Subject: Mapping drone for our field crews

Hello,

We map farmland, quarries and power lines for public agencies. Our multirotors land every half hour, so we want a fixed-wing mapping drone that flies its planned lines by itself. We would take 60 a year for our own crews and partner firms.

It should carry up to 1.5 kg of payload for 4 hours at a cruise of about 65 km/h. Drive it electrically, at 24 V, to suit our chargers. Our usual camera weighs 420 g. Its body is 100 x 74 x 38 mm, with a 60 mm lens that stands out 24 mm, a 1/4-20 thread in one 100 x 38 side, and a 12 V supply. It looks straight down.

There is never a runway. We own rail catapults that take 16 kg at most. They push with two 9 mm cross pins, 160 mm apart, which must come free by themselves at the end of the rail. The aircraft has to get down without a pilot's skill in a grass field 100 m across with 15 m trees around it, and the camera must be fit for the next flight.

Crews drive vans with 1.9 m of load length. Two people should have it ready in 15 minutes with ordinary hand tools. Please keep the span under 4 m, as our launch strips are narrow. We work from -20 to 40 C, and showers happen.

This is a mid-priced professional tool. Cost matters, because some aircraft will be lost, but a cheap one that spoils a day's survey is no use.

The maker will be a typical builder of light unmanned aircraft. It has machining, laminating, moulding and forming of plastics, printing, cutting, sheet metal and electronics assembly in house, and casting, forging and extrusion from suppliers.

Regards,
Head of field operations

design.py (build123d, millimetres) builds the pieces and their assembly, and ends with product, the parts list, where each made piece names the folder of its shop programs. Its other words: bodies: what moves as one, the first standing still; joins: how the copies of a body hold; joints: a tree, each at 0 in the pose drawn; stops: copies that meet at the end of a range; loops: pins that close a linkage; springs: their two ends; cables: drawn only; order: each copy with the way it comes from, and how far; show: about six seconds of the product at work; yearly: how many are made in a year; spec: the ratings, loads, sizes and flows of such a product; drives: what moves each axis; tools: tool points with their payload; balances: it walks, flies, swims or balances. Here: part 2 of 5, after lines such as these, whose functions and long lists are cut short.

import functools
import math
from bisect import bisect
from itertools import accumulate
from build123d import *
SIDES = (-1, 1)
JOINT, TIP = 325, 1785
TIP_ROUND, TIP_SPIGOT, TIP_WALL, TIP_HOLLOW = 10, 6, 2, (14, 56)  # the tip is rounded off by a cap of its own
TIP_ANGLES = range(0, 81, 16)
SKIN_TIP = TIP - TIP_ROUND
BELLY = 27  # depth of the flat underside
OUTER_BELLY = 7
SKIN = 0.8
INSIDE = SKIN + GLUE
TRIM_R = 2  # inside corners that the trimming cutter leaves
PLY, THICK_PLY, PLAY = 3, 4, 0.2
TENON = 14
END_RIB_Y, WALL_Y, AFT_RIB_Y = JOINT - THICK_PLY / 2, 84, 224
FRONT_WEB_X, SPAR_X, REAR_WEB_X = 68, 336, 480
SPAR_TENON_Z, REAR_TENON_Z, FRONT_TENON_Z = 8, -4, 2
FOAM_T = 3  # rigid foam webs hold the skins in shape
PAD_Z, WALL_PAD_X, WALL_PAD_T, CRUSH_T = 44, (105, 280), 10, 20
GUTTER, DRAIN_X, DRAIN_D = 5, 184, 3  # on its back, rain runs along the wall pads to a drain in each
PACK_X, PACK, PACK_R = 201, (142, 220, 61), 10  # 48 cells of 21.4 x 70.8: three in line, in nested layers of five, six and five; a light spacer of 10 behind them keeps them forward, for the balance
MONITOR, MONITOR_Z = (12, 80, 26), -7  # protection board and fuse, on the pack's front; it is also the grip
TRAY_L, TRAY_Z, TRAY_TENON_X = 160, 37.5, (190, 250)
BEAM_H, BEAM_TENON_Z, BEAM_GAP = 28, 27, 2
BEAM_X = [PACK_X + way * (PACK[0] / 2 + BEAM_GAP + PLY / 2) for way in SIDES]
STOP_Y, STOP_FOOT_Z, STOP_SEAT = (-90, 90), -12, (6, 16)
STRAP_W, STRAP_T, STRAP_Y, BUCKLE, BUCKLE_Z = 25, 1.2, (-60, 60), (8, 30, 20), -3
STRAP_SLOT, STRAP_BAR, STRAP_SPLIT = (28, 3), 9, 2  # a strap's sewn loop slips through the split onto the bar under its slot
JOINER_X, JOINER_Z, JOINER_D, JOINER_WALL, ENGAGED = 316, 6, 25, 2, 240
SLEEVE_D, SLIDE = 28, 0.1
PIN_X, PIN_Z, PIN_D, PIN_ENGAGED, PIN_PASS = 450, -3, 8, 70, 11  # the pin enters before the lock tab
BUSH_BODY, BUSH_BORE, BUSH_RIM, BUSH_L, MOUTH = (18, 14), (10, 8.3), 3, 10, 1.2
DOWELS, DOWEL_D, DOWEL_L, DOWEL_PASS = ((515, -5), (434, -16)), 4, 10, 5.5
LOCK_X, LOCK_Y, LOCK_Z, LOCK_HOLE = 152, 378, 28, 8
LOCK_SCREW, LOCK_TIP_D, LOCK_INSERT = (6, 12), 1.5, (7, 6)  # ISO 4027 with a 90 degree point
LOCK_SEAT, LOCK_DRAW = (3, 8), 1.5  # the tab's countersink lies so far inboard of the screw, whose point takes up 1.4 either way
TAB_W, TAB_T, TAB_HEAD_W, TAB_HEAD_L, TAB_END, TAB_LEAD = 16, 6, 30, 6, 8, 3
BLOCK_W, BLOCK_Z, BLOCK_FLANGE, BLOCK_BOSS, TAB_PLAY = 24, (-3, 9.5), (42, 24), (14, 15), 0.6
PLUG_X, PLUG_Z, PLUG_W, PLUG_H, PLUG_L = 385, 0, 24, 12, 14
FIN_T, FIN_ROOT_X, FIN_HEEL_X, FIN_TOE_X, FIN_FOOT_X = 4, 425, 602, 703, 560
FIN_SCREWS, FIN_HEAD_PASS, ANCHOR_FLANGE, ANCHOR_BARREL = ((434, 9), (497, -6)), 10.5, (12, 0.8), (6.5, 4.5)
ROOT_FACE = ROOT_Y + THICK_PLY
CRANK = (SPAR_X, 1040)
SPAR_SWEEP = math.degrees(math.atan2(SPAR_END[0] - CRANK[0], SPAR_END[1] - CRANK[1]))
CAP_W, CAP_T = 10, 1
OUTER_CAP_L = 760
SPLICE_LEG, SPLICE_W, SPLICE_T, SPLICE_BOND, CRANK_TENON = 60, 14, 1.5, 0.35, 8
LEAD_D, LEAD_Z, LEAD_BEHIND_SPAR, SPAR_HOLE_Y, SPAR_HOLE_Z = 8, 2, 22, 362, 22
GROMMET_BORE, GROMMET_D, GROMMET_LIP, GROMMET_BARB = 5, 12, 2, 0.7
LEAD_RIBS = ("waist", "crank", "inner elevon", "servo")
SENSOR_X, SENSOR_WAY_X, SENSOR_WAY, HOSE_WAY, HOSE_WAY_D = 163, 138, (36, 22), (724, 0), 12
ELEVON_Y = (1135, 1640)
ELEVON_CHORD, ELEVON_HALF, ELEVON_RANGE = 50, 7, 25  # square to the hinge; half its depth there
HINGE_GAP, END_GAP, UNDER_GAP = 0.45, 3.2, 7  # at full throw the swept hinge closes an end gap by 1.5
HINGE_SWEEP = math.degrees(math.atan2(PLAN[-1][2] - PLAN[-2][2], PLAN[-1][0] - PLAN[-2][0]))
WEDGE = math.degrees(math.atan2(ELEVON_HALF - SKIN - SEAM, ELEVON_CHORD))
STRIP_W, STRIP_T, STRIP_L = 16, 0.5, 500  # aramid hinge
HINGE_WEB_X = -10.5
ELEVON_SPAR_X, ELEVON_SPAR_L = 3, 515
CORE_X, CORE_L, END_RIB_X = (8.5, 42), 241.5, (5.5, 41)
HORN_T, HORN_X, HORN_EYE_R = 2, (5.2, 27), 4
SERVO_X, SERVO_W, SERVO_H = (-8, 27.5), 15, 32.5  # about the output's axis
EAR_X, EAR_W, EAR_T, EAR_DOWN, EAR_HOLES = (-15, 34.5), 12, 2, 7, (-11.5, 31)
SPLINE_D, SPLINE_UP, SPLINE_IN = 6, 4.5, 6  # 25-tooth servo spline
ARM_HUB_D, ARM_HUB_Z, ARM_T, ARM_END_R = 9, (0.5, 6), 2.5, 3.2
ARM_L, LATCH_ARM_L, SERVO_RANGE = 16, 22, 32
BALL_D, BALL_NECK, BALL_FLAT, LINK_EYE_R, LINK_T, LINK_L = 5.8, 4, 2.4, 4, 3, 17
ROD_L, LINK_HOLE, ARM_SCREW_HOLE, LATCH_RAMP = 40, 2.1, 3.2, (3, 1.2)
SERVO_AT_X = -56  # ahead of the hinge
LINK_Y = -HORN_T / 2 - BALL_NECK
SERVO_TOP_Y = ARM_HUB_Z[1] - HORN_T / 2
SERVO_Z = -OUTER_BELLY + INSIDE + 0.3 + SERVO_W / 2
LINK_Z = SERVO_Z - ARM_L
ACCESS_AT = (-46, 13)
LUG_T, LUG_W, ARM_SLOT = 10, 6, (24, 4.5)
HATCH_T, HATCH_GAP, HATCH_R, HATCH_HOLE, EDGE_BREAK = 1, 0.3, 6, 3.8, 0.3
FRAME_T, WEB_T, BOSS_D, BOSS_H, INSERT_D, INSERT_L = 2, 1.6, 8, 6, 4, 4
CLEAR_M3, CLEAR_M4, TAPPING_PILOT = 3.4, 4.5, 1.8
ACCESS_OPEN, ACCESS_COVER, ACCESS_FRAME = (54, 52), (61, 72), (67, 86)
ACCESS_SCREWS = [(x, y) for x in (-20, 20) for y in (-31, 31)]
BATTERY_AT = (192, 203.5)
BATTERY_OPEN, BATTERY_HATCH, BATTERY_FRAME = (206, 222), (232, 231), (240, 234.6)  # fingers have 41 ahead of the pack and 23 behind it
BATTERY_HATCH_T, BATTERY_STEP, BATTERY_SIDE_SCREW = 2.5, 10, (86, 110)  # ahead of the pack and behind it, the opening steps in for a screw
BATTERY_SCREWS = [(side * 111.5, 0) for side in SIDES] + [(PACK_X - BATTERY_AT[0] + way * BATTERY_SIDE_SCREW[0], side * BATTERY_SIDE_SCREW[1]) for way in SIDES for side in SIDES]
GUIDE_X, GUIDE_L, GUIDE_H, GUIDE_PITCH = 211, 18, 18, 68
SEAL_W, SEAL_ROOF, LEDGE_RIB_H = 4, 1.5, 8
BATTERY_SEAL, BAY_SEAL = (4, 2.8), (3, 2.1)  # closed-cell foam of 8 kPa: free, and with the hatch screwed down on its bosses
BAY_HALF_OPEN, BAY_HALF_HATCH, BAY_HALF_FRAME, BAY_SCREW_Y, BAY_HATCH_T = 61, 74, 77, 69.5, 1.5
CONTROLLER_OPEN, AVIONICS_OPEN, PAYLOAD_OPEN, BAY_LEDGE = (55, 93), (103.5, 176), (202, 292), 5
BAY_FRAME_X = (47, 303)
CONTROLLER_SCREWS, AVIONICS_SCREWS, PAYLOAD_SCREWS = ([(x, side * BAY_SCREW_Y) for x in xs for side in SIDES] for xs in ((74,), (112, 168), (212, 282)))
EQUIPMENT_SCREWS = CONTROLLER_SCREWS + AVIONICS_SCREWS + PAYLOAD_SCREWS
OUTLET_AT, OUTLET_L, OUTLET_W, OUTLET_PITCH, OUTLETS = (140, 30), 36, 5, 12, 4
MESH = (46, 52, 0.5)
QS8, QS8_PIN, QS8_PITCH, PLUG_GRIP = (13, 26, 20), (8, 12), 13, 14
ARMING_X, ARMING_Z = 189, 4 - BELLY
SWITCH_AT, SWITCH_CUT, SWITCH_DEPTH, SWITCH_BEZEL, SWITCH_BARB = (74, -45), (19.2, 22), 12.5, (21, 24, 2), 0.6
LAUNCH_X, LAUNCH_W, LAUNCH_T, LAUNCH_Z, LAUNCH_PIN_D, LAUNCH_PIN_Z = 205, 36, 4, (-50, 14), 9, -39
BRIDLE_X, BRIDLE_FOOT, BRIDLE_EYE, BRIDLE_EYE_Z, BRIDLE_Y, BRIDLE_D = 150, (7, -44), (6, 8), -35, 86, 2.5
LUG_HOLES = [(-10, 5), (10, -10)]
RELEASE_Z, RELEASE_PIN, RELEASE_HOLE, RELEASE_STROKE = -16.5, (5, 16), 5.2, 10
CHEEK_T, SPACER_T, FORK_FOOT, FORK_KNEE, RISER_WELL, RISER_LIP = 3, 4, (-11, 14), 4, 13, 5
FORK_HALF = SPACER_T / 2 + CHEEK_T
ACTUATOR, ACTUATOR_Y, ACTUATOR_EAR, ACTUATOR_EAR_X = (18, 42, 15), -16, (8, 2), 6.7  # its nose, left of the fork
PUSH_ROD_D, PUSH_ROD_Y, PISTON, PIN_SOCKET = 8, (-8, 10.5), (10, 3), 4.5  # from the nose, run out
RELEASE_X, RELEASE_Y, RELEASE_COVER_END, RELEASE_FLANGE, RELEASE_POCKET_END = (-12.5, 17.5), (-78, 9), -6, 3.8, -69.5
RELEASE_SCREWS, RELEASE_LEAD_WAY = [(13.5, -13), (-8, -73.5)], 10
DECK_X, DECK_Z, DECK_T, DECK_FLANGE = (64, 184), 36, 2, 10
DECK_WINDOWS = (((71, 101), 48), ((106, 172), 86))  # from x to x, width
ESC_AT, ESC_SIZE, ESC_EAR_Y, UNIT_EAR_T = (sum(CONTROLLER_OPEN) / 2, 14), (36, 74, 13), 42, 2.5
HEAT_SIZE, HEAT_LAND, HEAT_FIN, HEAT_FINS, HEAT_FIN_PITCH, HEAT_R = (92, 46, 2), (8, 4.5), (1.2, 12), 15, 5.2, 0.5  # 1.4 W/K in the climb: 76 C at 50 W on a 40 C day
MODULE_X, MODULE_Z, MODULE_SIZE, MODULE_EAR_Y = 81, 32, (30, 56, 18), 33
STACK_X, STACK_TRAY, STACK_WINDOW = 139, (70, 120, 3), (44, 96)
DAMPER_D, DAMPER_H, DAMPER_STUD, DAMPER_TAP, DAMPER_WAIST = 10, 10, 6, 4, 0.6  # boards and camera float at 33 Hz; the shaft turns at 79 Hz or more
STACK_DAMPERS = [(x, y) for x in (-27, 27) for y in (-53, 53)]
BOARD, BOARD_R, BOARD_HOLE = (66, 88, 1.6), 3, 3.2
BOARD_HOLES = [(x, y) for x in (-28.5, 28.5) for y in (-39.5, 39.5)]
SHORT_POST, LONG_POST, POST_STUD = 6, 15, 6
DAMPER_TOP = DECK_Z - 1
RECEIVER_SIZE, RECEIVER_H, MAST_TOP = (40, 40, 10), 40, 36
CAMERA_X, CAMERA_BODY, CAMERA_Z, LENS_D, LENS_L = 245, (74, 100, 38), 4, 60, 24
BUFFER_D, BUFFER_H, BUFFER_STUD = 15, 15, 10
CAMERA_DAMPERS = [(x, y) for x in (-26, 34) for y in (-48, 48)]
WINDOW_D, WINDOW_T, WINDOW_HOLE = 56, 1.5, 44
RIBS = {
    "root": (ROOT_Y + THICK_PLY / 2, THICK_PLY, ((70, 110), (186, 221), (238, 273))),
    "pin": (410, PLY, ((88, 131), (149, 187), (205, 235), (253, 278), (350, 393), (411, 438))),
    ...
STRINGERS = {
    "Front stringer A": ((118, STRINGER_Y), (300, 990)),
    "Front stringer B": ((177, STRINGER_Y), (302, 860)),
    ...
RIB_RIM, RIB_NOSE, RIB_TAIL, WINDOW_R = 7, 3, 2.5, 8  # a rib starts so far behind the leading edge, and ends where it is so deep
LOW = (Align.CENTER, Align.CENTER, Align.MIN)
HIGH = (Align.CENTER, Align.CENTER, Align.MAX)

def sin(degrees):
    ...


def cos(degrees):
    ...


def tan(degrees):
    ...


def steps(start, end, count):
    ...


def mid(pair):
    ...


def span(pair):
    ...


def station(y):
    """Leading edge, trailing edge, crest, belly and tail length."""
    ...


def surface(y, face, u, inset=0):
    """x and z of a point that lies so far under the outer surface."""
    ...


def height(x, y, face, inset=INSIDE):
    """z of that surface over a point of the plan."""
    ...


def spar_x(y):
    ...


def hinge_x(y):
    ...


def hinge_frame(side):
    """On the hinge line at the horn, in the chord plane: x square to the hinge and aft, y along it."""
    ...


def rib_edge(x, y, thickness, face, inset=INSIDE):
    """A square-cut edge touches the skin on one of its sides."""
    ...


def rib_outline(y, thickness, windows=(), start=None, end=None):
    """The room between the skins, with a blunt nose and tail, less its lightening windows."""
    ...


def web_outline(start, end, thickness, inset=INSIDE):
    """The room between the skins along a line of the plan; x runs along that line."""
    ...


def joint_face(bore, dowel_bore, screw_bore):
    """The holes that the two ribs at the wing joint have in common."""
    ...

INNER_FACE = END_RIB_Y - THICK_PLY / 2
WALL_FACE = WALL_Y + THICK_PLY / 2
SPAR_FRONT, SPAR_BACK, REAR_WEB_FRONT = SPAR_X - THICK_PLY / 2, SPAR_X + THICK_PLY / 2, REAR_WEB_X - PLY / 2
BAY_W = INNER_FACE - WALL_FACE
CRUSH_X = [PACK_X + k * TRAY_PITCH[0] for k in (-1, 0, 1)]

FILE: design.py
def make_tray_beam():
    """The pack lies between two of them, and its straps hang on them."""
    with BuildPart() as beam:
        with BuildSketch():
            with Locations((BAY_W / 2, TRAY_Z - BEAM_H / 2)):
                Rectangle(BAY_W, BEAM_H)
            with Locations((BAY_W / 2, BEAM_TENON_Z)):
                Rectangle(BAY_W + 2 * THICK_PLY, TENON)
            with Locations(*[(BAY_W / 2 + y, TRAY_Z - BEAM_H + STRAP_BAR + STRAP_SLOT[1] / 2) for y in STRAP_Y]):
                SlotOverall(*STRAP_SLOT, mode=Mode.SUBTRACT)
                Rectangle(STRAP_SPLIT, BEAM_H, align=(Align.CENTER, Align.MAX), mode=Mode.SUBTRACT)
        extrude(amount=PLY / 2, both=True)
    return beam.part


def make_pack_stop():
    """At launch it props the pack and the rear beam against the joiner sleeve."""
    nose, back, step = PACK_X + PACK[0] / 2 + PLAY, BEAM_X[1] + PLY / 2, TRAY_Z - BEAM_H
    seat = [(JOINER_X - STOP_SEAT[0], JOINER_Z + way * STOP_SEAT[1]) for way in SIDES]
    with BuildPart() as stop:
        with BuildSketch():
            Polygon((nose, STOP_FOOT_Z), *seat, (PACK_X + TRAY_L / 2, TRAY_Z), (back, TRAY_Z), (back, step), (nose, step), align=None)
            with Locations((JOINER_X, JOINER_Z)):
                Circle((SLEEVE_D + SLIDE) / 2, mode=Mode.SUBTRACT)
        extrude(amount=PLY / 2, both=True)
    return stop.part


def across_bay(x):
    return (x, WALL_FACE), (x, INNER_FACE)


def crush_line(x):
    return (x, WALL_Y + WALL_PAD_T / 2 + GUTTER), (x, INNER_FACE)


def crush_rib(x):
    """The aircraft lands on its back: foam backs the skin there, and takes the pack's weight straight to the ground."""
    outline = web_outline(*crush_line(x), CRUSH_T)
    with BuildPart() as rib:
        with BuildSketch():
            add(outline)
            with Locations((BAY_W / 2, TRAY_Z + PLY)):
                Rectangle(2 * BAY_W, 2 * PACK[2], align=(Align.CENTER, Align.MAX), mode=Mode.SUBTRACT)
        extrude(amount=CRUSH_T / 2, both=True)
    return rib.part


def make_front_crush_rib():
    return crush_rib(CRUSH_X[0])


def make_middle_crush_rib():
    return crush_rib(CRUSH_X[1])


def make_rear_crush_rib():
    return crush_rib(CRUSH_X[2])


UNDER_CAP = INSIDE + CAP_T + 0.1
INNER_WEB = ((SPAR_X, ROOT_FACE), (SPAR_X, CRANK[1] - PLY / 2))
OUTER_WEB = tuple((spar_x(y), y) for y in (CRANK[1] + (PLY + THICK_PLY * sin(SPAR_SWEEP)) / 2, SKIN_TIP - TIP_SPIGOT - 0.8))


def sweep_of(line):
    return math.degrees(math.atan2(line[1][0] - line[0][0], line[1][1] - line[0][1]))


def crosses(line, y):
    return line[0][1] < y < line[1][1]


def x_on(line, y):
    return line[0][0] + (y - line[0][1]) * tan(sweep_of(line))


def run_to(line, y):
    return (y - line[0][1]) / cos(sweep_of(line))


def lap_z(x, y):
    """Ribs cross the spar webs and the stringers in half laps at this height."""
    return (height(x, y, 1) + height(x, y, -1)) / 2


def lap_width(own, other, sweep):
    return other / cos(sweep) + own * abs(tan(sweep)) + PLAY


def splice_plane(face, side=1):
    """The face of a splice that lies against the caps; x halves the spar's crank."""
    ys = (CRANK[1] - SPLICE_LEG, CRANK[1], CRANK[1] + SPLICE_LEG * cos(SPAR_SWEEP))
    inner, corner, outer = (Vector(spar_x(y), side * y, height(spar_x(y), y, face, INSIDE + CAP_T + SPLICE_BOND * (face > 0) + SLIDE * (face < 0))) for y in ys)
    normal = (outer - corner).cross(inner - corner) * -side * face
    return Plane(corner, x_dir=(inner - corner).normalized() + (outer - corner).normalized(), z_dir=normal)


def under_splice(face, *places):
    """The height to which ribs and webs are cut back under a splice, over these places of the plan."""
    plane = splice_plane(face)
    heights = [plane.origin.Z - (Vector(x, y, plane.origin.Z) - plane.origin).dot(plane.z_dir) / plane.z_dir.Z for x, y in places]
    return face * (min(face * z for z in heights) - SPLICE_T - SLIDE / 2)


def cut_back(face, floor):
    """All that lies beyond a line, toward that face."""
    return (floor + [(x, z + 10 * face) for x, z in floor[::-1]])[::face]


def panel_rib(name):
    y, thickness, windows = RIBS[name]
    end = hinge_x(y - thickness / 2) + (HINGE_WEB_X - PLY / 2) / cos(HINGE_SWEEP) if ELEVON_Y[0] < y < ELEVON_Y[1] else None
    outline = rib_outline(y, thickness, windows, end=end)
    root_holes = joint_face(JOINER_D + SLIDE, DOWEL_PASS, FIN_HEAD_PASS)
    x, sweep = spar_x(y), SPAR_SWEEP * (y >= CRANK[1])
    notch = lap_width(thickness, SPLICE_W if name == "crank" else CAP_W + PLAY, sweep) / 2
    laps = [(line, width) for line, width in [(INNER_WEB, THICK_PLY), (OUTER_WEB, THICK_PLY), *[(line, FOAM_T) for line in STRINGERS.values()]] if crosses(line, y)]
    with BuildPart() as rib:
        with BuildSketch():
            add(outline)
            for line, width in laps:
                with Locations((x_on(line, y), lap_z(x_on(line, y), y))):
                    Rectangle(lap_width(thickness, width, sweep_of(line)), 60, align=(Align.CENTER, Align.MAX), mode=Mode.SUBTRACT)
            if name == "root":
                add(root_holes, mode=Mode.SUBTRACT)
                with Locations((LOCK_X, LOCK_Z + mid(BLOCK_Z))):
                    Rectangle(BLOCK_W + PLAY, span(BLOCK_Z) + PLAY, mode=Mode.SUBTRACT)
                with Locations((SENSOR_WAY_X, 0)):
                    SlotOverall(*SENSOR_WAY, rotation=90, mode=Mode.SUBTRACT)
            elif name == "crank":  # it takes the twist out of the kink
                with Locations((x, lap_z(x, y))):
                    Rectangle(THICK_PLY + PLAY, CRANK_TENON + PLAY, mode=Mode.SUBTRACT)
                for face in (1, -1):
                    floor = [(at, under_splice(face, (at, y - thickness / 2), (at, y + thickness / 2))) for at in (x - notch, x + notch)]
                    Polygon(*cut_back(face, floor), align=None, mode=Mode.SUBTRACT)
            else:
                for face in (1, -1):  # notches for the spar caps
                    floor = [(at, rib_edge(at, y, thickness, face, UNDER_CAP)) for at in (x - notch, x + notch)]
                    Polygon(*cut_back(face, floor), align=None, mode=Mode.SUBTRACT)
            if name in ("pin", "joiner"):
                with Locations((JOINER_X, JOINER_Z)):
                    Circle((JOINER_D + SLIDE) / 2, mode=Mode.SUBTRACT)
            if name in ("root", "pin"):
                with Locations((PIN_X, PIN_Z)):
                    Circle((PIN_D + SLIDE) / 2, mode=Mode.SUBTRACT)
            if name in LEAD_RIBS:
                with Locations((x + LEAD_BEHIND_SPAR, LEAD_Z)):
                    Circle(LEAD_D / 2, mode=Mode.SUBTRACT)
        extrude(amount=thickness / 2, both=True)
    return rib.part


def make_root_rib():
    return panel_rib("root")


def make_pin_rib():
    return panel_rib("pin")


def make_joiner_rib():
    return panel_rib("joiner")


def make_waist_rib():
    return panel_rib("waist")


def make_crank_rib():
    return panel_rib("crank")


def make_inner_elevon_rib():
    return panel_rib("inner elevon")


def make_servo_rib():
    return panel_rib("servo")


def make_outer_elevon_rib():
    return panel_rib("outer elevon")


def tip_section(angle):
    """The aerofoil, drawn in toward the chord plane as the tip rounds off."""
    y, full = SKIN_TIP + TIP_ROUND * sin(angle) / sin(TIP_ANGLES[-1]), cos(angle)
    lead, trail = station(y)[:2]
    points = []
    for face, u in [(1, u) for u in steps(1, 0, 12)] + [(-1, u) for u in (0.35, 0.7, 1, 1.15, 1.4, 1.7, 2, 2.3, 2.65, 3)]:
        x, z = surface(y, face, u)
        share = (x - lead) / (trail - lead)
        points.append(Vector(x + (1 - full) * (1 - share) * TIP_ROUND, y, full * z + (1 - full) * face * share * SKIN))
    return points


def wing_tip(side):
    """Its spigot is bonded between the skins."""
    rings = [tip_section(angle) for angle in TIP_ANGLES]
    run = [0, *accumulate((b - a).length for a, b in zip(rings[0], rings[0][1:]))]
    cap = Solid.make_loft([Wire([Edge.make_spline(ring, parameters=run), Edge.make_line(ring[-1], ring[0])]) for ring in rings])
    y, (lead, trail) = SKIN_TIP - TIP_SPIGOT / 2, station(SKIN_TIP)[:2]
    spigot = rib_outline(y, TIP_SPIGOT)
    hollow = [(x, rib_edge(x, y, TIP_SPIGOT, face) - face * TIP_WALL) for face in (1, -1) for x in steps(lead + TIP_HOLLOW[0], trail - TIP_HOLLOW[1], 4)[::face]]
    with BuildPart() as tip:
        add(cap)
        with BuildSketch(Plane.XZ.offset(-SKIN_TIP)):
            add(spigot)
        extrude(amount=TIP_SPIGOT)
        with BuildSketch(Plane.XZ.offset(TIP_SPIGOT - SKIN_TIP)):
            Polygon(*hollow, align=None)
        extrude(amount=-TIP_SPIGOT - TIP_ROUND / 2, mode=Mode.SUBTRACT)
        if side < 0:
            mirror(about=Plane.XZ, mode=Mode.REPLACE)
    return tip.part


def make_left_wing_tip():
    return wing_tip(-1)


def make_right_wing_tip():
    return wing_tip(1)


def lapped_web(line, thickness, inset):
    """A web along a panel, slotted from above for the ribs."""
    outline = web_outline(*line, thickness, inset)
    with BuildSketch() as web:
        add(outline)
        for y, rib_t, _ in RIBS.values():
            if crosses(line, y):
                with Locations((run_to(line, y), lap_z(x_on(line, y), y))):
                    Rectangle(lap_width(thickness, rib_t, sweep_of(line)), 60, align=(Align.CENTER, Align.MIN), mode=Mode.SUBTRACT)
    return web.sketch


def spar_web(line):
    """The shear web between the caps, cut back for the splices."""
    outline, reach = lapped_web(line, THICK_PLY, UNDER_CAP), SPLICE_LEG + 1
    ends = (CRANK[1] - reach, CRANK[1]) if line == INNER_WEB else (CRANK[1], CRANK[1] + reach * cos(SPAR_SWEEP))
    with BuildSketch() as web:
        add(outline)
        for face in (1, -1):
            floor = [(run_to(line, y), under_splice(face, *[(x_on(line, y) + way * THICK_PLY / 2, y) for way in SIDES])) for y in ends]
            Polygon(*cut_back(face, floor), align=None, mode=Mode.SUBTRACT)
    return web.sketch


def make_inner_spar_web():
    outline = spar_web(INNER_WEB)
    with BuildPart() as web:
        with BuildSketch():
            add(outline)
            with Locations((-THICK_PLY / 2, SPAR_TENON_Z)):
                Rectangle(THICK_PLY, TENON)
            with Locations((run_to(INNER_WEB, CRANK[1]), lap_z(*CRANK))):
                Rectangle(PLY, CRANK_TENON)
            with Locations((run_to(INNER_WEB, SPAR_HOLE_Y), SPAR_HOLE_Z)):
                Circle(LEAD_D / 2, mode=Mode.SUBTRACT)
        extrude(amount=THICK_PLY / 2, both=True)
    return web.part


def make_outer_spar_web():
    outline = spar_web(OUTER_WEB)
    with BuildPart() as web:
        extrude(outline, amount=THICK_PLY / 2, both=True)
    return web.part


def stringer(name, way=None, way_d=LEAD_D):
    """way: y and z of a hole for the airspeed sensor's lead or hoses."""
    line = STRINGERS[name]
    outline = lapped_web(line, FOAM_T, INSIDE)
    with BuildPart() as web:
        with BuildSketch():
            add(outline)
            if way:
                with Locations((run_to(line, way[0]), way[1])):
                    Circle(way_d / 2, mode=Mode.SUBTRACT)
        extrude(amount=FOAM_T / 2, both=True)
    return web.part


def make_front_stringer_a():
    return stringer("Front stringer A", HOSE_WAY, HOSE_WAY_D)


def make_front_stringer_b():
    return stringer("Front stringer B", (SPAR_HOLE_Y, SPAR_HOLE_Z))


def make_front_stringer_c():
    return stringer("Front stringer C", (SPAR_HOLE_Y, SPAR_HOLE_Z))


def make_front_stringer_d():
    return stringer("Front stringer D", (SPAR_HOLE_Y, SPAR_HOLE_Z))


def make_aft_stringer_a():
    return stringer("Aft stringer A")


def make_aft_stringer_b():
    return stringer("Aft stringer B")


def make_aft_stringer_c():
    return stringer("Aft stringer C")


def make_aft_stringer_d():
    return stringer("Aft stringer D")


def make_outer_stringer_a():
    return stringer("Outer stringer A")


def make_outer_stringer_b():
    return stringer("Outer stringer B")


def make_lead_grommet():
    """Its tapered lip is pushed through the rib, toward -z."""
    bore, seat, face = GROMMET_BORE / 2, LEAD_D / 2, PLY / 2
    section = turned((bore, -face - GROMMET_LIP), (seat - PLAY, -face - GROMMET_LIP), (seat + GROMMET_BARB, -face), (seat, -face), (seat, face),
                     (GROMMET_D / 2, face), (GROMMET_D / 2, face + GROMMET_LIP), (bore, face + GROMMET_LIP))
    with BuildPart() as ring:
        revolve(section, Axis.Z)
        fillet(ring.edges().filter_by(GeomType.CIRCLE).group_by(Axis.Z)[-1], GROMMET_LIP / 2)
    return ring.part


HINGE_WEB = tuple((hinge_x(y) + HINGE_WEB_X / cos(HINGE_SWEEP), y) for y in (ELEVON_Y[0] + 0.3, ELEVON_Y[1] - 0.3))


def make_hinge_web():
    outline = web_outline(*HINGE_WEB, PLY)
    with BuildPart() as web:
        extrude(outline, amount=PLY / 2, both=True)
    return web.part


def make_spar_splice():
    """Bonded under the caps, it carries their force round the spar's crank."""
    half, mitre = SPAR_SWEEP / 2, SPLICE_W / 2 / cos(SPAR_SWEEP / 2)
    end, across = Vector(sin(half), cos(half)) * SPLICE_LEG, Vector(cos(half), -sin(half)) * SPLICE_W / 2
    with BuildPart() as splice:
        with BuildSketch() as outline:
            Polygon((-mitre, 0), (mitre, 0), end + across, end - across, align=None)
            mirror(about=Plane.XZ)
            fillet(outline.vertices(), SPLICE_W / 4)
        extrude(amount=-SPLICE_T)
    return splice.part


def inner_cap(face, side):
    edges = (SPAR_X - CAP_W / 2, SPAR_X + CAP_W / 2)
    corners = list(zip(edges + edges[::-1], (INSIDE, INSIDE, INSIDE + CAP_T, INSIDE + CAP_T)))
    sections = [Wire.make_polygon([(x - SPAR_X, side * y, height(x, y, face, inset)) for x, inset in corners]) for y in steps(INNER_WEB[0][1], CRANK[1] - 1, 20)]
    strip = Solid.make_loft(sections)
    with BuildPart() as cap:
        add(strip)
    return cap.part


def make_left_upper_cap():
    return inner_cap(1, -1)


def make_right_upper_cap():
    return inner_cap(1, 1)


def make_left_lower_cap():
    return inner_cap(-1, -1)


def make_right_lower_cap():
    return inner_cap(-1, 1)


def make_outer_cap():
    with BuildPart() as cap:
        Box(OUTER_CAP_L, CAP_W, CAP_T, align=(Align.MIN, Align.CENTER, Align.CENTER))
    return cap.part


def outer_cap_place(side, face):
    start, end = (Vector(spar_x(y), side * y, height(spar_x(y), y, face, INSIDE + CAP_T / 2)) for y in (CRANK[1] + 1, TIP - 10))
    way = (end - start).normalized()
    return Plane(start, x_dir=way, z_dir=way.cross(Vector(0, 0, 1).cross(way))).location


# ================================================================ Wing joint


def tube(outside, bore, length):
    with BuildPart() as piece:
        with BuildSketch():
            Circle(outside / 2)
            if bore:
                Circle(bore / 2, mode=Mode.SUBTRACT)
        extrude(amount=length)
        chamfer(piece.edges().filter_by(GeomType.CIRCLE).group_by(SortBy.RADIUS)[-1], 0.4)
    return piece.part


JOINER_L = RIBS["joiner"][0] + THICK_PLY / 2 + ENGAGED - JOINT
PIN_L = RIBS["pin"][0] + PLY + PIN_ENGAGED - JOINT


def make_joiner_sleeve():
    return tube(SLEEVE_D, JOINER_D + SLIDE, 2 * JOINT)


def make_wing_joiner():
    return tube(JOINER_D, JOINER_D - 2 * JOINER_WALL, JOINER_L)


def make_pin_bush():
    """Its bore is long fore and aft, so that the pin sets the incidence and nothing else. The origin is on the end rib's inner face."""
    with BuildPart() as bush:
        with BuildSketch(Plane.XY.offset(THICK_PLY)):
            SlotOverall(*BUSH_BODY)
        extrude(amount=-BUSH_L)
        with BuildSketch():
            SlotOverall(*[size + 2 * BUSH_RIM for size in BUSH_BODY])
        extrude(amount=-FRAME_T)
        with BuildSketch(Plane.XY.offset(THICK_PLY)):
            SlotOverall(*BUSH_BORE)
        extrude(amount=-BUSH_L, mode=Mode.SUBTRACT)
        chamfer(bush.faces().sort_by(Axis.Z)[-1].inner_wires()[0].edges(), MOUTH)
    return bush.part


def make_incidence_pin():
    return tube(PIN_D, 0, PIN_L)


def make_lock_tab():
    """Its head bears on the inside of the end rib; the origin is on the lock screw's axis."""
    reach = LOCK_Y - INNER_FACE
    with BuildPart() as tab:
        with BuildSketch() as outline:
            with Locations((0, TAB_END)):
                Rectangle(TAB_W, reach + TAB_END, align=(Align.CENTER, Align.MAX))
            chamfer(outline.vertices().group_by(Axis.Y)[-1], TAB_LEAD)
            with Locations((0, -reach - TAB_HEAD_L / 2)):
                Rectangle(TAB_HEAD_W, TAB_HEAD_L)
        extrude(amount=TAB_T)
        with Locations((0, -LOCK_DRAW, TAB_T)):
            CounterSinkHole(LOCK_SEAT[0] / 2, LOCK_SEAT[1] / 2, counter_sink_angle=90)
    return tab.part


def make_lock_block():
    """A socket for the tab, bonded through the root rib. The lock screw's point runs down the tab's countersink, and draws the block's nose onto the end rib."""
    reach = LOCK_Y - JOINT
    with BuildPart() as block:
        with BuildSketch(Plane.XZ.offset(reach)):
            with Locations((0, mid(BLOCK_Z))):
                Rectangle(BLOCK_W, span(BLOCK_Z))
        extrude(amount=-reach - TAB_END)
        with BuildSketch(Plane.XZ.offset(LOCK_Y - ROOT_FACE)):
            with Locations((0, mid(BLOCK_Z))):
                Rectangle(*BLOCK_FLANGE)
        extrude(amount=-FRAME_T)
        Cylinder(BLOCK_BOSS[0] / 2, BLOCK_BOSS[1], align=LOW)
        with Locations((0, 0, -SLIDE)):  # the floor backs the tab under the screw
            Box(TAB_W + 2 * TAB_PLAY, 3 * reach, SLIDE + TAB_T + TAB_PLAY, align=LOW, mode=Mode.SUBTRACT)
        chamfer(block.faces().sort_by(Axis.Y)[0].inner_wires()[0].edges(), MOUTH)
        Cylinder(LOCK_INSERT[0] / 2, BLOCK_BOSS[1], align=LOW, mode=Mode.SUBTRACT)
    return block.part


LOCK_POINT = (LOCK_SCREW[0] - LOCK_TIP_D) / 2
LOCK_SCREW_Z = LOCK_Z + TAB_T - (LOCK_SEAT[1] - LOCK_TIP_D) / 2 + LOCK_DRAW + LOCK_SCREW[1]


def make_wing_lock_screw():
    """The origin is in its top face."""
    d, length = LOCK_SCREW
    with BuildPart() as screw:
        Cylinder(d / 2, length, align=HIGH)
        chamfer(screw.edges().sort_by(Axis.Z)[0], LOCK_POINT)
        with BuildSketch():
            RegularPolygon(d / 4, 6, major_radius=False)
        extrude(amount=-d / 2, mode=Mode.SUBTRACT)
    return screw.part


def make_anchor_nut():
    with BuildPart() as anchor:
        for d, length in (ANCHOR_FLANGE, ANCHOR_BARREL):
            Cylinder(d / 2, length, align=LOW)
        Hole(4 / 2)  # M4
    return anchor.part


def connector(nose):
    """One half of the wing connector; it mates toward +z, from the back of its rib."""
    with BuildPart() as half:
        Box(PLUG_W + 8, PLUG_H + 6, 2, align=HIGH)
        Box(PLUG_W - 2, PLUG_H - 2, PLUG_L - THICK_PLY, align=HIGH)
        Box(PLUG_W, PLUG_H, THICK_PLY, align=LOW)
        with Locations((0, 0, THICK_PLY)):
            if nose:
                Box(PLUG_W - 4, PLUG_H - 4, FIN_T + 6, align=LOW)
            else:
                Box(PLUG_W - 3.6, PLUG_H - 3.6, 6.5, align=HIGH, mode=Mode.SUBTRACT)
    return half.part


def make_wing_socket():
    return connector(False)


def make_wing_plug():
    return connector(True)


# ================================================================ Elevons and their drive


def wedge_inside(x):
    """Half the room between an elevon's skins, so far behind the hinge."""
    return ELEVON_HALF - SKIN / cos(WEDGE) - x * tan(WEDGE)


def wedge_place(side, face, under):
    """In the slope of an elevon's surface, so far under it."""
    return hinge_frame(side) * Pos(0, 0, face * (ELEVON_HALF - under / cos(WEDGE))) * Rot(0, face * WEDGE, 0) * Rot(90 - 90 * side, 0, 0)


def elevon_skin(slotted):
    half, back = (span(ELEVON_Y) / 2 - END_GAP) / cos(HINGE_SWEEP), ELEVON_CHORD / cos(WEDGE)
    corners = [(x, way * half + x * cos(WEDGE) * tan(HINGE_SWEEP)) for x, way in ((HINGE_GAP, -1), (back, -1), (back, 1), (HINGE_GAP, 1))]
    with BuildPart() as sheet:
        with BuildSketch():
            Polygon(*corners, align=None)
            if slotted:
                with Locations((mid(HORN_X) / cos(WEDGE), 0)):
                    Rectangle(span(HORN_X) + 1, HORN_T + PLAY, mode=Mode.SUBTRACT)
        extrude(amount=SKIN / 2, both=True)
    return sheet.part


def make_elevon_upper_skin():
    return elevon_skin(False)


def make_elevon_lower_skin():
    return elevon_skin(True)


def make_hinge_strip():
    with BuildPart() as strip:
        Box(STRIP_W, STRIP_L, STRIP_T)
    return strip.part


def make_elevon_spar():
    inside = wedge_inside(ELEVON_SPAR_X + PLY / 2)
    with BuildPart() as spar:
        with BuildSketch():
            with Locations((0, -STRIP_T / 2)):
                Rectangle(ELEVON_SPAR_L, 2 * inside - STRIP_T - 0.1)
        extrude(amount=PLY / 2, both=True)
    return spar.part


CORE_SECTION = [(x, face * (wedge_inside(x) - 0.05)) for x, face in ((CORE_X[0], -1), (CORE_X[1], -1), (CORE_X[1], 1), (CORE_X[0], 1))]


def make_elevon_core():
    with BuildPart() as core:
        with BuildSketch():
            Polygon(*CORE_SECTION, align=None)
        extrude(amount=CORE_L)
    return core.part


def make_elevon_end_rib():
    """It lies along the airflow; x is measured from the hinge line."""
    front, back = END_RIB_X
    corners = [(x, face * wedge_inside(x * cos(HINGE_SWEEP) + PLY / 2)) for x, face in ((front, -1), (back, -1), (back, 1), (front, 1))]
    with BuildPart() as rib:
        with BuildSketch():
            Polygon(*corners, align=None)
        extrude(amount=PLY / 2, both=True)
    return rib.part


def make_elevon_horn():
    front, back = HORN_X
    top = [(x, wedge_inside(x) - STRIP_T - 0.1) for x in (back, front)]
    with BuildPart() as horn:
        with BuildSketch():
            Polygon(*top, (front, -ELEVON_HALF), (-HORN_EYE_R / 2, LINK_Z + HORN_EYE_R / 2), (0, LINK_Z - HORN_EYE_R), (back, -wedge_inside(back) - 2), align=None)
            with Locations((0, LINK_Z)):
                Circle(HORN_EYE_R)
                Circle(LINK_HOLE / 2, mode=Mode.SUBTRACT)
        extrude(amount=HORN_T / 2, both=True)
    return horn.part


def make_servo_case():
    with BuildPart() as case:
        with BuildSketch():
            with Locations((mid(SERVO_X), 0)):
                RectangleRounded(span(SERVO_X), SERVO_W, 1.5)
        extrude(amount=-SERVO_H)
        with BuildSketch(Plane.XY.offset(-EAR_DOWN)):
            with Locations((mid(EAR_X), 0)):
                RectangleRounded(span(EAR_X), EAR_W, 2)
            with Locations(*[(x, 0) for x in EAR_HOLES]):
                Circle(1.2, mode=Mode.SUBTRACT)
        extrude(amount=-EAR_T)
        Cylinder(SPLINE_D / 2 + 0.03, SPLINE_IN + 0.05, align=HIGH, mode=Mode.SUBTRACT)
    return case.part


def make_servo_output():
    with BuildPart() as output:
        with Locations((0, 0, SPLINE_UP)):
            Cylinder(SPLINE_D / 2, SPLINE_UP + SPLINE_IN, align=HIGH)
            Hole(3 / 2, 6)  # M3
    return output.part

def servo_arm(length, eye):
    with BuildPart() as arm:
        with BuildSketch(Plane.XY.offset(ARM_HUB_Z[1])):
            SlotCenterPoint((length / 2, 0), (length, 0), 2 * ARM_END_R)
        extrude(amount=-ARM_T)
        if not eye:  # the ramp draws the hatch onto its gasket
            chamfer(arm.edges().group_by(Axis.Z)[0], *LATCH_RAMP, reference=arm.faces().sort_by(Axis.Z)[0])
        with Locations((0, 0, ARM_HUB_Z[0])):
            Cylinder(ARM_HUB_D / 2, span(ARM_HUB_Z), align=LOW)
        Cylinder(SPLINE_D / 2, SPLINE_UP, align=LOW, mode=Mode.SUBTRACT)
        Hole(ARM_SCREW_HOLE / 2)
        if eye:
            with Locations((length, 0)):
                Hole(LINK_HOLE / 2)
    return arm.part


def make_servo_arm():
    return servo_arm(ARM_L, True)


def make_latch_arm():
    return servo_arm(LATCH_ARM_L, False)


def make_link_ball():
    with BuildPart() as ball:
        Sphere(BALL_D / 2)
        split(bisect_by=Plane.XY.offset(BALL_FLAT), keep=Keep.BOTTOM)
        Cylinder(1.8, BALL_NECK, align=HIGH)
        Hole(2.05 / 2)
    return ball.part


def make_link_socket():
    with BuildPart() as socket:
        Cylinder(LINK_EYE_R, LINK_T)
        Box(7, 4, LINK_T, align=(Align.MIN, Align.CENTER, Align.CENTER))
        with BuildSketch(Plane.YZ.offset(LINK_L)):
            Circle(2.5)
        extrude(amount=6 - LINK_L)
        with BuildSketch(Plane.YZ.offset(LINK_L)):
            Circle(3 / 2)  # M3
        extrude(amount=-10, mode=Mode.SUBTRACT)
        Sphere(BALL_D / 2 + 0.03, mode=Mode.SUBTRACT)
    return socket.part


def make_pushrod():
    with BuildPart() as rod:
        Cylinder(3 / 2, ROD_L, align=HIGH)
    return rod.part


def servo_place(side):
    """The servo lies on its side with its output inboard."""
    return hinge_frame(side) * Pos(SERVO_AT_X, side * SERVO_TOP_Y, SERVO_Z) * Rot(90 * side, 0, 0)


def link_place(side, x):
    return hinge_frame(side) * Pos(x, side * LINK_Y, LINK_Z) * Rot(90 * side, 0, 0)


def servo_cover(side):
    """It carries the servo on two lugs; the origin is the middle of its outer face."""
    x, top_y = SERVO_AT_X - ACCESS_AT[0], SERVO_TOP_Y - ACCESS_AT[1]
    ear_y, axis_z = top_y + EAR_DOWN + EAR_T, SERVO_Z + OUTER_BELLY
    with BuildPart() as cover:
        with BuildSketch():
            RectangleRounded(*ACCESS_COVER, HATCH_R)
            with Locations(*ACCESS_SCREWS):
                Circle(HATCH_HOLE / 2, mode=Mode.SUBTRACT)
            with Locations((x, side * (top_y - ARM_HUB_Z[1] + ARM_T / 2))):
                RectangleRounded(*ARM_SLOT, 1.5, mode=Mode.SUBTRACT)
        extrude(amount=HATCH_T)
        for hole in EAR_HOLES:
            with Locations((x + hole, side * (ear_y + LUG_T / 2), HATCH_T)):
                Box(LUG_W, LUG_T, axis_z + LUG_W / 2, align=LOW)
                with Locations(Pos(0, 0, axis_z - HATCH_T) * Rot(90, 0, 0)):
                    Cylinder(TAPPING_PILOT / 2, LUG_T, mode=Mode.SUBTRACT)
    return cover.part


def make_left_servo_cover():
    return servo_cover(-1)


def make_right_servo_cover():
    return servo_cover(1)


# ================================================================ Hatches; frames are drawn with z = 0 on the belly


def hatch_frame(outline, screws):
    """A ledge that is bonded inside the skin, with a boss and an insert at each screw."""
    with BuildPart() as frame:
        extrude(outline.moved(Pos(0, 0, INSIDE)), amount=FRAME_T)
        with Locations(*[(x, y, INSIDE) for x, y in screws]):
            Cylinder(BOSS_D / 2, BOSS_H, align=LOW)
            Hole(INSERT_D / 2)
    return frame.part


def make_access_frame():
    with BuildSketch() as ledge:
        RectangleRounded(*ACCESS_FRAME, HATCH_R)
        RectangleRounded(*ACCESS_OPEN, 2, mode=Mode.SUBTRACT)
    plain = hatch_frame(ledge.sketch, ACCESS_SCREWS)
    with BuildPart() as frame:
        add(plain)
        with Locations(*[(side * (ACCESS_FRAME[0] - WEB_T) / 2, 0, INSIDE) for side in SIDES]):  # ribs stiffen the narrow sides
            Box(WEB_T, ACCESS_FRAME[1] - 2 * HATCH_R, 2 * FRAME_T, align=LOW)
    return frame.part


def grown(opening, amount):
    return offset(opening, amount, kind=Kind.INTERSECTION)


def gasket(opening, seal):
    """Its adhesive back is z = 0."""
    outside, inside = grown(opening, PLAY + SEAL_W), grown(opening, PLAY)
    with BuildPart() as ring:
        with BuildSketch():
            add(outside)
            add(inside, mode=Mode.SUBTRACT)
        extrude(amount=-seal[0])
    return ring.part


def sealed_frame(outline, openings, screws, seal):
    """A hatch frame with a rebate for a gasket round each opening, inside the screws. A rib stiffens each free edge."""
    plain, rebate, seat = hatch_frame(outline, screws), SEAL_W + 2 * PLAY, HATCH_T + seal[1]
    rims = [(opening, grown(opening, rebate), grown(opening, rebate + SEAL_ROOF)) for opening in openings]
    with BuildPart() as frame:
        add(plain)
        for opening, _, roofed in rims:
            extrude(roofed.moved(Pos(0, 0, INSIDE)), amount=seat + SEAL_ROOF - INSIDE)
            for way, edge in zip(SIDES, opening.edges().filter_by(Axis.Y).sort_by(Axis.X)[::len(opening.edges().filter_by(Axis.Y)) - 1]):
                with Locations((edge.center().X + way * WEB_T / 2, 0, INSIDE)):
                    Box(WEB_T, edge.length + 2 * rebate, LEDGE_RIB_H, align=LOW)
        for opening, rebated, _ in rims:
            extrude(rebated, amount=seat, mode=Mode.SUBTRACT)
            extrude(opening, amount=2 * LEDGE_RIB_H, mode=Mode.SUBTRACT)
        with Locations(*screws):
            Hole(INSERT_D / 2)
        extrude(outline, amount=2 * LEDGE_RIB_H, mode=Mode.INTERSECT)
    return frame.part


def battery_opening():
    (length, width), pack = BATTERY_OPEN, PACK_X - BATTERY_AT[0]
    half = [corner for way in SIDES for corner in [(pack + way * (PACK[0] / 2 + 1), width / 2), (pack + way * (PACK[0] / 2 + 1 + BATTERY_STEP), width / 2 - BATTERY_STEP),
                                                   (way * length / 2, width / 2 - BATTERY_STEP)][::way]]
    with BuildSketch() as opening:
        Polygon(*[(x, -y) for x, y in half], *half[::-1], align=None)
    return opening.sketch


def bay_opening(ends):
    with BuildSketch() as opening:
        with Locations((mid(ends), 0)):
            Rectangle(span(ends), 2 * BAY_HALF_OPEN)
    return opening.sketch


def make_battery_frame():
    with BuildSketch() as ledge:
        RectangleRounded(*BATTERY_FRAME, HATCH_R)
    plain = sealed_frame(ledge.sketch, [battery_opening()], BATTERY_SCREWS, BATTERY_SEAL)
    with BuildPart() as frame:
        add(plain)
        with BuildSketch(Plane.XY.offset(HATCH_T + BATTERY_SEAL[1])):  # side guides for the pack; straps and beams hold it
            with Locations((GUIDE_X - BATTERY_AT[0], 0)), GridLocations(GUIDE_PITCH, BATTERY_OPEN[1] + FRAME_T, 2, 2):
                Rectangle(GUIDE_L, FRAME_T)
        extrude(amount=GUIDE_H)
    return frame.part


def make_equipment_frame():
    with BuildSketch() as ledge:
        with Locations((mid(BAY_FRAME_X), 0)):
            RectangleRounded(span(BAY_FRAME_X), 2 * BAY_HALF_FRAME, HATCH_R)
    plain = sealed_frame(ledge.sketch, [bay_opening(ends) for ends in (CONTROLLER_OPEN, AVIONICS_OPEN, PAYLOAD_OPEN)], EQUIPMENT_SCREWS, BAY_SEAL)
    with BuildPart() as frame:
        add(plain)
        with Locations((ARMING_X, 0)):  # the bar between the hatches, flush with the belly, holds the arming socket
            Box(PAYLOAD_OPEN[0] - AVIONICS_OPEN[1] - 2 * (BAY_LEDGE + HATCH_GAP), 2 * BAY_HALF_HATCH, INSIDE, align=LOW)
            with Locations((0, 0, INSIDE)):
                Box(QS8[0] + 2 * FRAME_T, QS8[1] + 2 * FRAME_T, QS8[2], align=LOW)
            Box(QS8[0] + PLAY, QS8[1] + PLAY, 2 * QS8[2], align=LOW, mode=Mode.SUBTRACT)
    return frame.part


def make_battery_gasket():
    return gasket(battery_opening(), BATTERY_SEAL)


def make_controller_gasket():
    return gasket(bay_opening(CONTROLLER_OPEN), BAY_SEAL)


def make_avionics_gasket():
    return gasket(bay_opening(AVIONICS_OPEN), BAY_SEAL)


def make_payload_gasket():
    return gasket(bay_opening(PAYLOAD_OPEN), BAY_SEAL)


def flat_hatch(centre, size, screws):
    with BuildSketch() as hatch:
        with Locations(centre):
            RectangleRounded(*size, HATCH_R)
        with Locations(*screws):
            Circle(HATCH_HOLE / 2, mode=Mode.SUBTRACT)
    return hatch.sketch


def bay_hatch(ends, screws):
    return flat_hatch((mid(ends), 0), (span(ends) + 2 * BAY_LEDGE, 2 * BAY_HALF_HATCH), screws)


def make_battery_hatch():
    """Its face grain runs fore and aft."""
    outline = flat_hatch((0, 0), BATTERY_HATCH, BATTERY_SCREWS)
    with BuildPart() as hatch:
        extrude(outline, amount=BATTERY_HATCH_T)
    return hatch.part


ESC_SCREWS = [(ESC_AT[0], ESC_AT[1] + side * ESC_EAR_Y) for side in SIDES]


def controller_cover_blank():
    outline = bay_hatch(CONTROLLER_OPEN, CONTROLLER_SCREWS)
    with BuildPart() as blank:
        with BuildSketch():
            add(outline)
            with Locations(*ESC_SCREWS):
                Circle(CLEAR_M3 / 2, mode=Mode.SUBTRACT)
            with Locations(SWITCH_AT):
                Rectangle(*SWITCH_CUT, mode=Mode.SUBTRACT)
        extrude(amount=HATCH_T)
    return blank.part


def make_controller_cover():
    """The motor controller is screwed through it to the heat plate; there it is bare, with heat paste on both faces."""
    blank = controller_cover_blank()
    with BuildPart() as cover:
        add(blank)
        chamfer([edge for face in cover.faces().filter_by(Plane.XY) for edge in face.outer_wire().edges()], EDGE_BREAK)
    return cover.part


def make_avionics_hatch():
    outline = bay_hatch(AVIONICS_OPEN, AVIONICS_SCREWS)
    with BuildPart() as hatch:
        with BuildSketch():
            add(outline)
            with Locations(OUTLET_AT), GridLocations(0, OUTLET_PITCH, 1, OUTLETS):  # the boards' cooling air leaves here
                SlotOverall(OUTLET_L, OUTLET_W, mode=Mode.SUBTRACT)
        extrude(amount=BAY_HATCH_T)
    return hatch.part


def make_vent_mesh():
    """Water-repellent mesh keeps rain and grass out of the outlets while the aircraft lies on its back."""
    return rounded_block(MESH, 3)


def make_payload_hatch():
    outline = bay_hatch(PAYLOAD_OPEN, PAYLOAD_SCREWS)
    with BuildPart() as hatch:
        with BuildSketch():
            add(outline)
            with Locations((CAMERA_X, 0)):
                Circle(WINDOW_HOLE / 2, mode=Mode.SUBTRACT)
                with Locations(*CAMERA_DAMPERS):
                    Circle(CLEAR_M4 / 2, mode=Mode.SUBTRACT)
        extrude(amount=BAY_HATCH_T)
    return hatch.part


def make_radio_cover():
    """It is the modem's heat sink."""
    outline = flat_hatch((0, 0), ACCESS_COVER, ACCESS_SCREWS)
    with BuildPart() as cover:
        extrude(outline, amount=HATCH_T)
    return cover.part


def make_receiver_cover():
    """Its mast holds the satellite receiver close under the upper skin."""
    outline = flat_hatch((0, 0), ACCESS_COVER, ACCESS_SCREWS)
    with BuildPart() as cover:
        extrude(outline, amount=HATCH_T)
        for turn in (45, -45):
            Box(RECEIVER_SIZE[0], WEB_T, RECEIVER_H, rotation=(0, 0, turn), align=LOW)
        with Locations((0, 0, RECEIVER_H)):
            Box(MAST_TOP, MAST_TOP, WEB_T, align=HIGH)
    return cover.part


def make_launch_lug():
    """The catapult's pin pushes in the notch, and leaves it aft along the bare belly."""
    with BuildPart() as lug:
        with BuildSketch() as outline:
            Polygon((-LAUNCH_W / 2, LAUNCH_Z[1]), (-LAUNCH_W / 2, -BELLY - 2), (0, LAUNCH_Z[0]), (LAUNCH_W / 2, LAUNCH_Z[0]), (LAUNCH_W / 2, LAUNCH_Z[1]), align=None)
            fillet(outline.vertices(), 3)
            with Locations((LAUNCH_W / 2, LAUNCH_PIN_Z)):
                SlotCenterToCenter(2 * LAUNCH_PIN_D, LAUNCH_PIN_D + 2 * HATCH_GAP, mode=Mode.SUBTRACT)
            with Locations(*LUG_HOLES):
                Circle(CLEAR_M4 / 2, mode=Mode.SUBTRACT)
        extrude(amount=LAUNCH_T / 2, both=True)
    return lug.part


def make_bridle_lug():
    """A front leg of the bridle is tied into its eye with a soft link."""
    half = [BRIDLE_FOOT, (LAUNCH_W / 2, -BELLY - 2), (LAUNCH_W / 2, LAUNCH_Z[1])]
    with BuildPart() as lug:
        with BuildSketch() as outline:
            Polygon(*half, *[(-x, z) for x, z in half[::-1]], align=None)
            fillet(outline.vertices(), 3)
            with Locations(*LUG_HOLES):
                Circle(CLEAR_M4 / 2, mode=Mode.SUBTRACT)
        extrude(amount=LAUNCH_T / 2, both=True)
        with Locations((0, BRIDLE_EYE_Z)):
            Hole(BRIDLE_EYE[0] / 2)
        chamfer(lug.edges(Select.LAST).filter_by(GeomType.CIRCLE), span(BRIDLE_EYE) / 2)
    return lug.part


# ================================================================ Canopy release
# Half of the canopy's lines hang on the rear riser, whose loop lies round a pin. After touchdown the pin is drawn: the canopy spills, and stays tied by its front legs.


def fork_outline():
    """The fork's plates ring the joiner sleeve and back onto the main web, so that the opening shock goes straight into the spar."""
    (front, back), ring, knee = FORK_FOOT, SPAR_FRONT - JOINER_X, FORK_KNEE - BELLY
    with BuildSketch() as outline:
        Polygon((front, -BELLY), (back, -BELLY), (back, knee), (ring, knee + FORK_KNEE), (ring, JOINER_Z), (-ring, JOINER_Z), (front, knee), align=None)
        with Locations((0, JOINER_Z)):
            Circle(ring)
            Circle((SLEEVE_D + PLAY) / 2, mode=Mode.SUBTRACT)
    return outline.sketch


def make_release_cheek():
    outline = fork_outline()
    with BuildPart() as cheek:
        extrude(outline, amount=CHEEK_T / 2, both=True)
        with Locations((0, RELEASE_Z)):
            Hole(RELEASE_HOLE / 2)
    return cheek.part


def make_release_spacer():
    """Between the cheeks it walls in the riser's well; the riser runs aft over its round lip as the canopy opens."""
    outline = fork_outline()
    with BuildPart() as spacer:
        with BuildSketch() as plate:
            add(outline)
            with Locations((0, -BELLY)):
                SlotCenterToCenter(2 * (BELLY + RELEASE_Z) - 2, RISER_WELL, rotation=90, mode=Mode.SUBTRACT)
            for side, radius in zip(SIDES, (RISER_LIP / 2, RISER_LIP)):
                fillet(plate.vertices().sort_by_distance((side * RISER_WELL / 2, -BELLY, 0))[0], radius)
        extrude(amount=SPACER_T / 2, both=True)
    return spacer.part


ACTUATOR_SCREWS = [(side * ACTUATOR_EAR_X, ACTUATOR_EAR[0] / 2) for side in SIDES]


def make_release_case():
    """Case of the linear servo; the origin is on the rod's axis, in its nose."""
    width, length, depth = ACTUATOR
    with BuildPart() as case:
        Box(*ACTUATOR, align=(Align.CENTER, Align.MAX, Align.CENTER))
        fillet(case.edges().filter_by(Axis.Y).group_by(Axis.Z)[-1], 2)
        with BuildSketch(Plane.XY.offset(-depth / 2)):
            Rectangle(width, ACTUATOR_EAR[0], align=(Align.CENTER, Align.MIN))
            with Locations(*ACTUATOR_SCREWS):
                Circle(1.2, mode=Mode.SUBTRACT)
        extrude(amount=ACTUATOR_EAR[1])
        with BuildSketch(Plane.XZ):
            Circle((PUSH_ROD_D + SLIDE) / 2)
        extrude(amount=-PUSH_ROD_Y[0], mode=Mode.SUBTRACT)
        with BuildSketch(Plane.XZ.offset(-PUSH_ROD_Y[0] - PISTON[1])):
            Rectangle(PISTON[0] + SLIDE, PISTON[0] + SLIDE)
        extrude(amount=PISTON[1] + RELEASE_STROKE, mode=Mode.SUBTRACT)
    return case.part


def make_release_rod():
    with BuildPart() as rod:
        with BuildSketch(Plane.XZ.offset(-PUSH_ROD_Y[0])):
            Rectangle(PISTON[0], PISTON[0])
        extrude(amount=-PISTON[1])
        with BuildSketch(Plane.XZ.offset(-PUSH_ROD_Y[1])):
            Circle(PUSH_ROD_D / 2)
        extrude(amount=span(PUSH_ROD_Y))
        with BuildSketch(Plane.XZ.offset(-PUSH_ROD_Y[1])):
            Circle((RELEASE_PIN[0] + SLIDE / 2) / 2)
        extrude(amount=PIN_SOCKET, mode=Mode.SUBTRACT)
    return rod.part


RELEASE_COVER = (span(RELEASE_X), RELEASE_COVER_END - RELEASE_Y[0])
RELEASE_COVER_AT = (mid(RELEASE_X), (RELEASE_Y[0] + RELEASE_COVER_END) / 2)


def make_release_housing():
    """The fork's foot locates it. Its pocket is long enough to slide the pin out of the fork. The origin is on the belly."""
    (width, _, depth), pocket = ACTUATOR, (RELEASE_POCKET_END, -FORK_HALF - SLIDE)
    floor = BELLY + RELEASE_Z - depth / 2 + ACTUATOR_EAR[1]
    top = BELLY + RELEASE_Z + depth / 2
    with BuildPart() as housing:
        with BuildSketch():
            with Locations((mid(RELEASE_X), mid(RELEASE_Y))):
                RectangleRounded(span(RELEASE_X), span(RELEASE_Y), HATCH_R)
        extrude(amount=INSIDE)
        with BuildSketch(Plane.XY.offset(INSIDE)):
            with Locations((mid(RELEASE_X), mid(RELEASE_Y))):
                RectangleRounded(span(RELEASE_X) + 2 * HATCH_GAP, span(RELEASE_Y) + 2 * RELEASE_FLANGE, TRIM_R)
        extrude(amount=FRAME_T)
        with Locations((0, mid(pocket) - WEB_T / 2, INSIDE)):
            Box(width + 2 * (PLAY + WEB_T), span(pocket) + WEB_T, top - INSIDE, align=LOW)
        with Locations(*[(x, y, INSIDE) for x, y in RELEASE_SCREWS]):
            Cylinder(BOSS_D / 2, BOSS_H, align=LOW)
            Hole(INSERT_D / 2)
        with Locations((RELEASE_COVER_AT[0], RELEASE_COVER_AT[1])):
            Box(*[size + 2 * HATCH_GAP for size in RELEASE_COVER], HATCH_T, align=LOW, mode=Mode.SUBTRACT)
        with Locations((0, mid(pocket))):
            Box(width + 2 * PLAY, span(pocket), floor, align=LOW, mode=Mode.SUBTRACT)
            Box(PUSH_ROD_D + 3 * PLAY, span(pocket), top, align=LOW, mode=Mode.SUBTRACT)
        with Locations((0, pocket[0])):
            Box(width + 2 * PLAY, ACTUATOR_Y + SLIDE - pocket[0], top, align=(Align.CENTER, Align.MIN, Align.MIN), mode=Mode.SUBTRACT)
        with Locations((0, pocket[0], top)):
            Box(width, RELEASE_LEAD_WAY, RELEASE_LEAD_WAY, align=(Align.MAX, Align.MIN, Align.MAX), mode=Mode.SUBTRACT)
        with Locations(*[(x, ACTUATOR_Y + y) for x, y in ACTUATOR_SCREWS]):
            Hole(TAPPING_PILOT / 2)
        with Locations((mid(FORK_FOOT), 0)):
            Box(span(FORK_FOOT) + PLAY, 2 * FORK_HALF + PLAY, top, align=LOW, mode=Mode.SUBTRACT)
    return housing.part


def make_release_cover():
    outline = flat_hatch(RELEASE_COVER_AT, RELEASE_COVER, RELEASE_SCREWS)
    with BuildPart() as cover:
        extrude(outline, amount=HATCH_T)
    return cover.part


# ================================================================ Avionics bay and payload

MODULE_SCREWS = [(MODULE_X, side * MODULE_EAR_Y) for side in SIDES]


def make_avionics_deck():
    """Bonded between the bay walls; the power module and the boards hang under it."""
    width = 2 * WALL_Y - THICK_PLY
    with BuildPart() as deck:
        with Locations((mid(DECK_X), 0, DECK_Z)):
            Box(span(DECK_X), width, DECK_T, align=LOW)
            with GridLocations(0, width - DECK_T, 1, 2):
                Box(span(DECK_X), DECK_T, DECK_FLANGE, align=HIGH)
        with BuildSketch(Plane.XY.offset(DECK_Z)):
            for window, window_w in DECK_WINDOWS:
                with Locations((mid(window), 0)):
                    RectangleRounded(span(window), window_w, WINDOW_R)
        extrude(amount=DECK_T, mode=Mode.SUBTRACT)
        with Locations(*[(STACK_X + x, y, DAMPER_TOP) for x, y in STACK_DAMPERS], *[(x, y, MODULE_Z) for x, y in MODULE_SCREWS]):
            Cylinder(DAMPER_D / 2, BOSS_H, align=LOW)
            Hole(INSERT_D / 2)
    return deck.part


def heat_section():
    """x lies across the fins, which point to -y."""
    width, _, base = HEAT_SIZE
    with BuildSketch() as section:
        Rectangle(width, base, align=(Align.CENTER, Align.MAX))
        with GridLocations(2 * ESC_EAR_Y, 0, 2, 1):
            Rectangle(*HEAT_LAND, align=(Align.CENTER, Align.MAX))
        with GridLocations(HEAT_FIN_PITCH, 0, HEAT_FINS, 1):
            Rectangle(HEAT_FIN[0], base + HEAT_FIN[1], align=(Align.CENTER, Align.MAX))
        fillet(section.vertices(), HEAT_R)
    return section.sketch


def make_heat_plate():
    """A finned profile under the belly, in the propeller's wash, takes the motor controller's heat."""
    section = heat_section()
    with BuildPart() as plate:
        extrude(section, amount=HEAT_SIZE[1] / 2, both=True)
        with Locations(Plane.XZ), GridLocations(2 * ESC_EAR_Y, 0, 2, 1):
            Hole(3 / 2)  # M3
    return plate.part


def eared_unit(size, ear_y):
    with BuildPart() as unit:
        with BuildSketch():
            RectangleRounded(*size[:2], 2)
        extrude(amount=size[2])
        with BuildSketch():
            SlotCenterToCenter(2 * ear_y, 8, rotation=90)
            with GridLocations(0, 2 * ear_y, 1, 2):
                Circle(CLEAR_M3 / 2, mode=Mode.SUBTRACT)
        extrude(amount=UNIT_EAR_T)
    return unit.part


def make_motor_controller():
    return eared_unit(ESC_SIZE, ESC_EAR_Y)


def make_power_module():
    return eared_unit(MODULE_SIZE, MODULE_EAR_Y)


def make_avionics_tray():
    with BuildPart() as tray:
        with BuildSketch():
            RectangleRounded(*STACK_TRAY[:2], 5)
            RectangleRounded(*STACK_WINDOW, WINDOW_R, mode=Mode.SUBTRACT)
            with Locations(*STACK_DAMPERS):
                Circle(CLEAR_M3 / 2, mode=Mode.SUBTRACT)
            with Locations(*BOARD_HOLES):
                Circle(3 / 2, mode=Mode.SUBTRACT)  # M3
        extrude(amount=STACK_TRAY[2])
    return tray.part


def bare_board():
    with BuildPart() as board:
        with BuildSketch():
            RectangleRounded(*BOARD[:2], BOARD_R)
            with Locations(*BOARD_HOLES):
                Circle(BOARD_HOLE / 2, mode=Mode.SUBTRACT)
        extrude(amount=BOARD[2])
    return board.part


def make_autopilot_board():
    return bare_board()


def make_power_board():
    return bare_board()


def buffer(diameter, length, thread_d, stud):
    """A waisted body of silicone gel between two end plates."""
    with BuildPart() as mount:
        with BuildSketch(Plane.XZ):
            with BuildLine():
                Polyline((diameter / 2, 1), (diameter / 2, 0), (0, 0), (0, length), (diameter / 2, length), (diameter / 2, length - 1))
                ThreePointArc((diameter / 2, 1), (DAMPER_WAIST * diameter / 2, length / 2), (diameter / 2, length - 1))
            make_face()
        revolve(axis=Axis.Z)
        Cylinder(thread_d / 2, length + stud, align=LOW)
        Cylinder(thread_d / 2, DAMPER_TAP, align=LOW, mode=Mode.SUBTRACT)
    return mount.part


def make_rubber_mount():
    return buffer(DAMPER_D, DAMPER_H, 3, DAMPER_STUD)


def make_camera_mount():
    return buffer(BUFFER_D, BUFFER_H, 4, BUFFER_STUD)


def standoff(length):
    with BuildPart() as post:
        with BuildSketch():
            RegularPolygon(5.5 / 2, 6, major_radius=False)
        extrude(amount=length)
        Cylinder(3 / 2, POST_STUD, align=HIGH)
        with Locations((0, 0, length)):
            Hole(3 / 2, min(length - 1, 7))
    return post.part


def make_short_standoff():
    return standoff(SHORT_POST)


def make_long_standoff():
    return standoff(LONG_POST)


def rounded_block(size, radius):
    with BuildPart() as block:
        with BuildSketch():
            RectangleRounded(*size[:2], radius)
        extrude(amount=size[2])
    return block.part


def make_battery_pack():
    with BuildPart() as pack:
        Box(*PACK, align=HIGH)
        fillet(pack.edges().filter_by(Axis.Y), PACK_R)
        with Locations((-PACK[0] / 2, 0, MONITOR_Z - TRAY_Z)):
            Box(2 * MONITOR[0], *MONITOR[1:])
    return pack.part
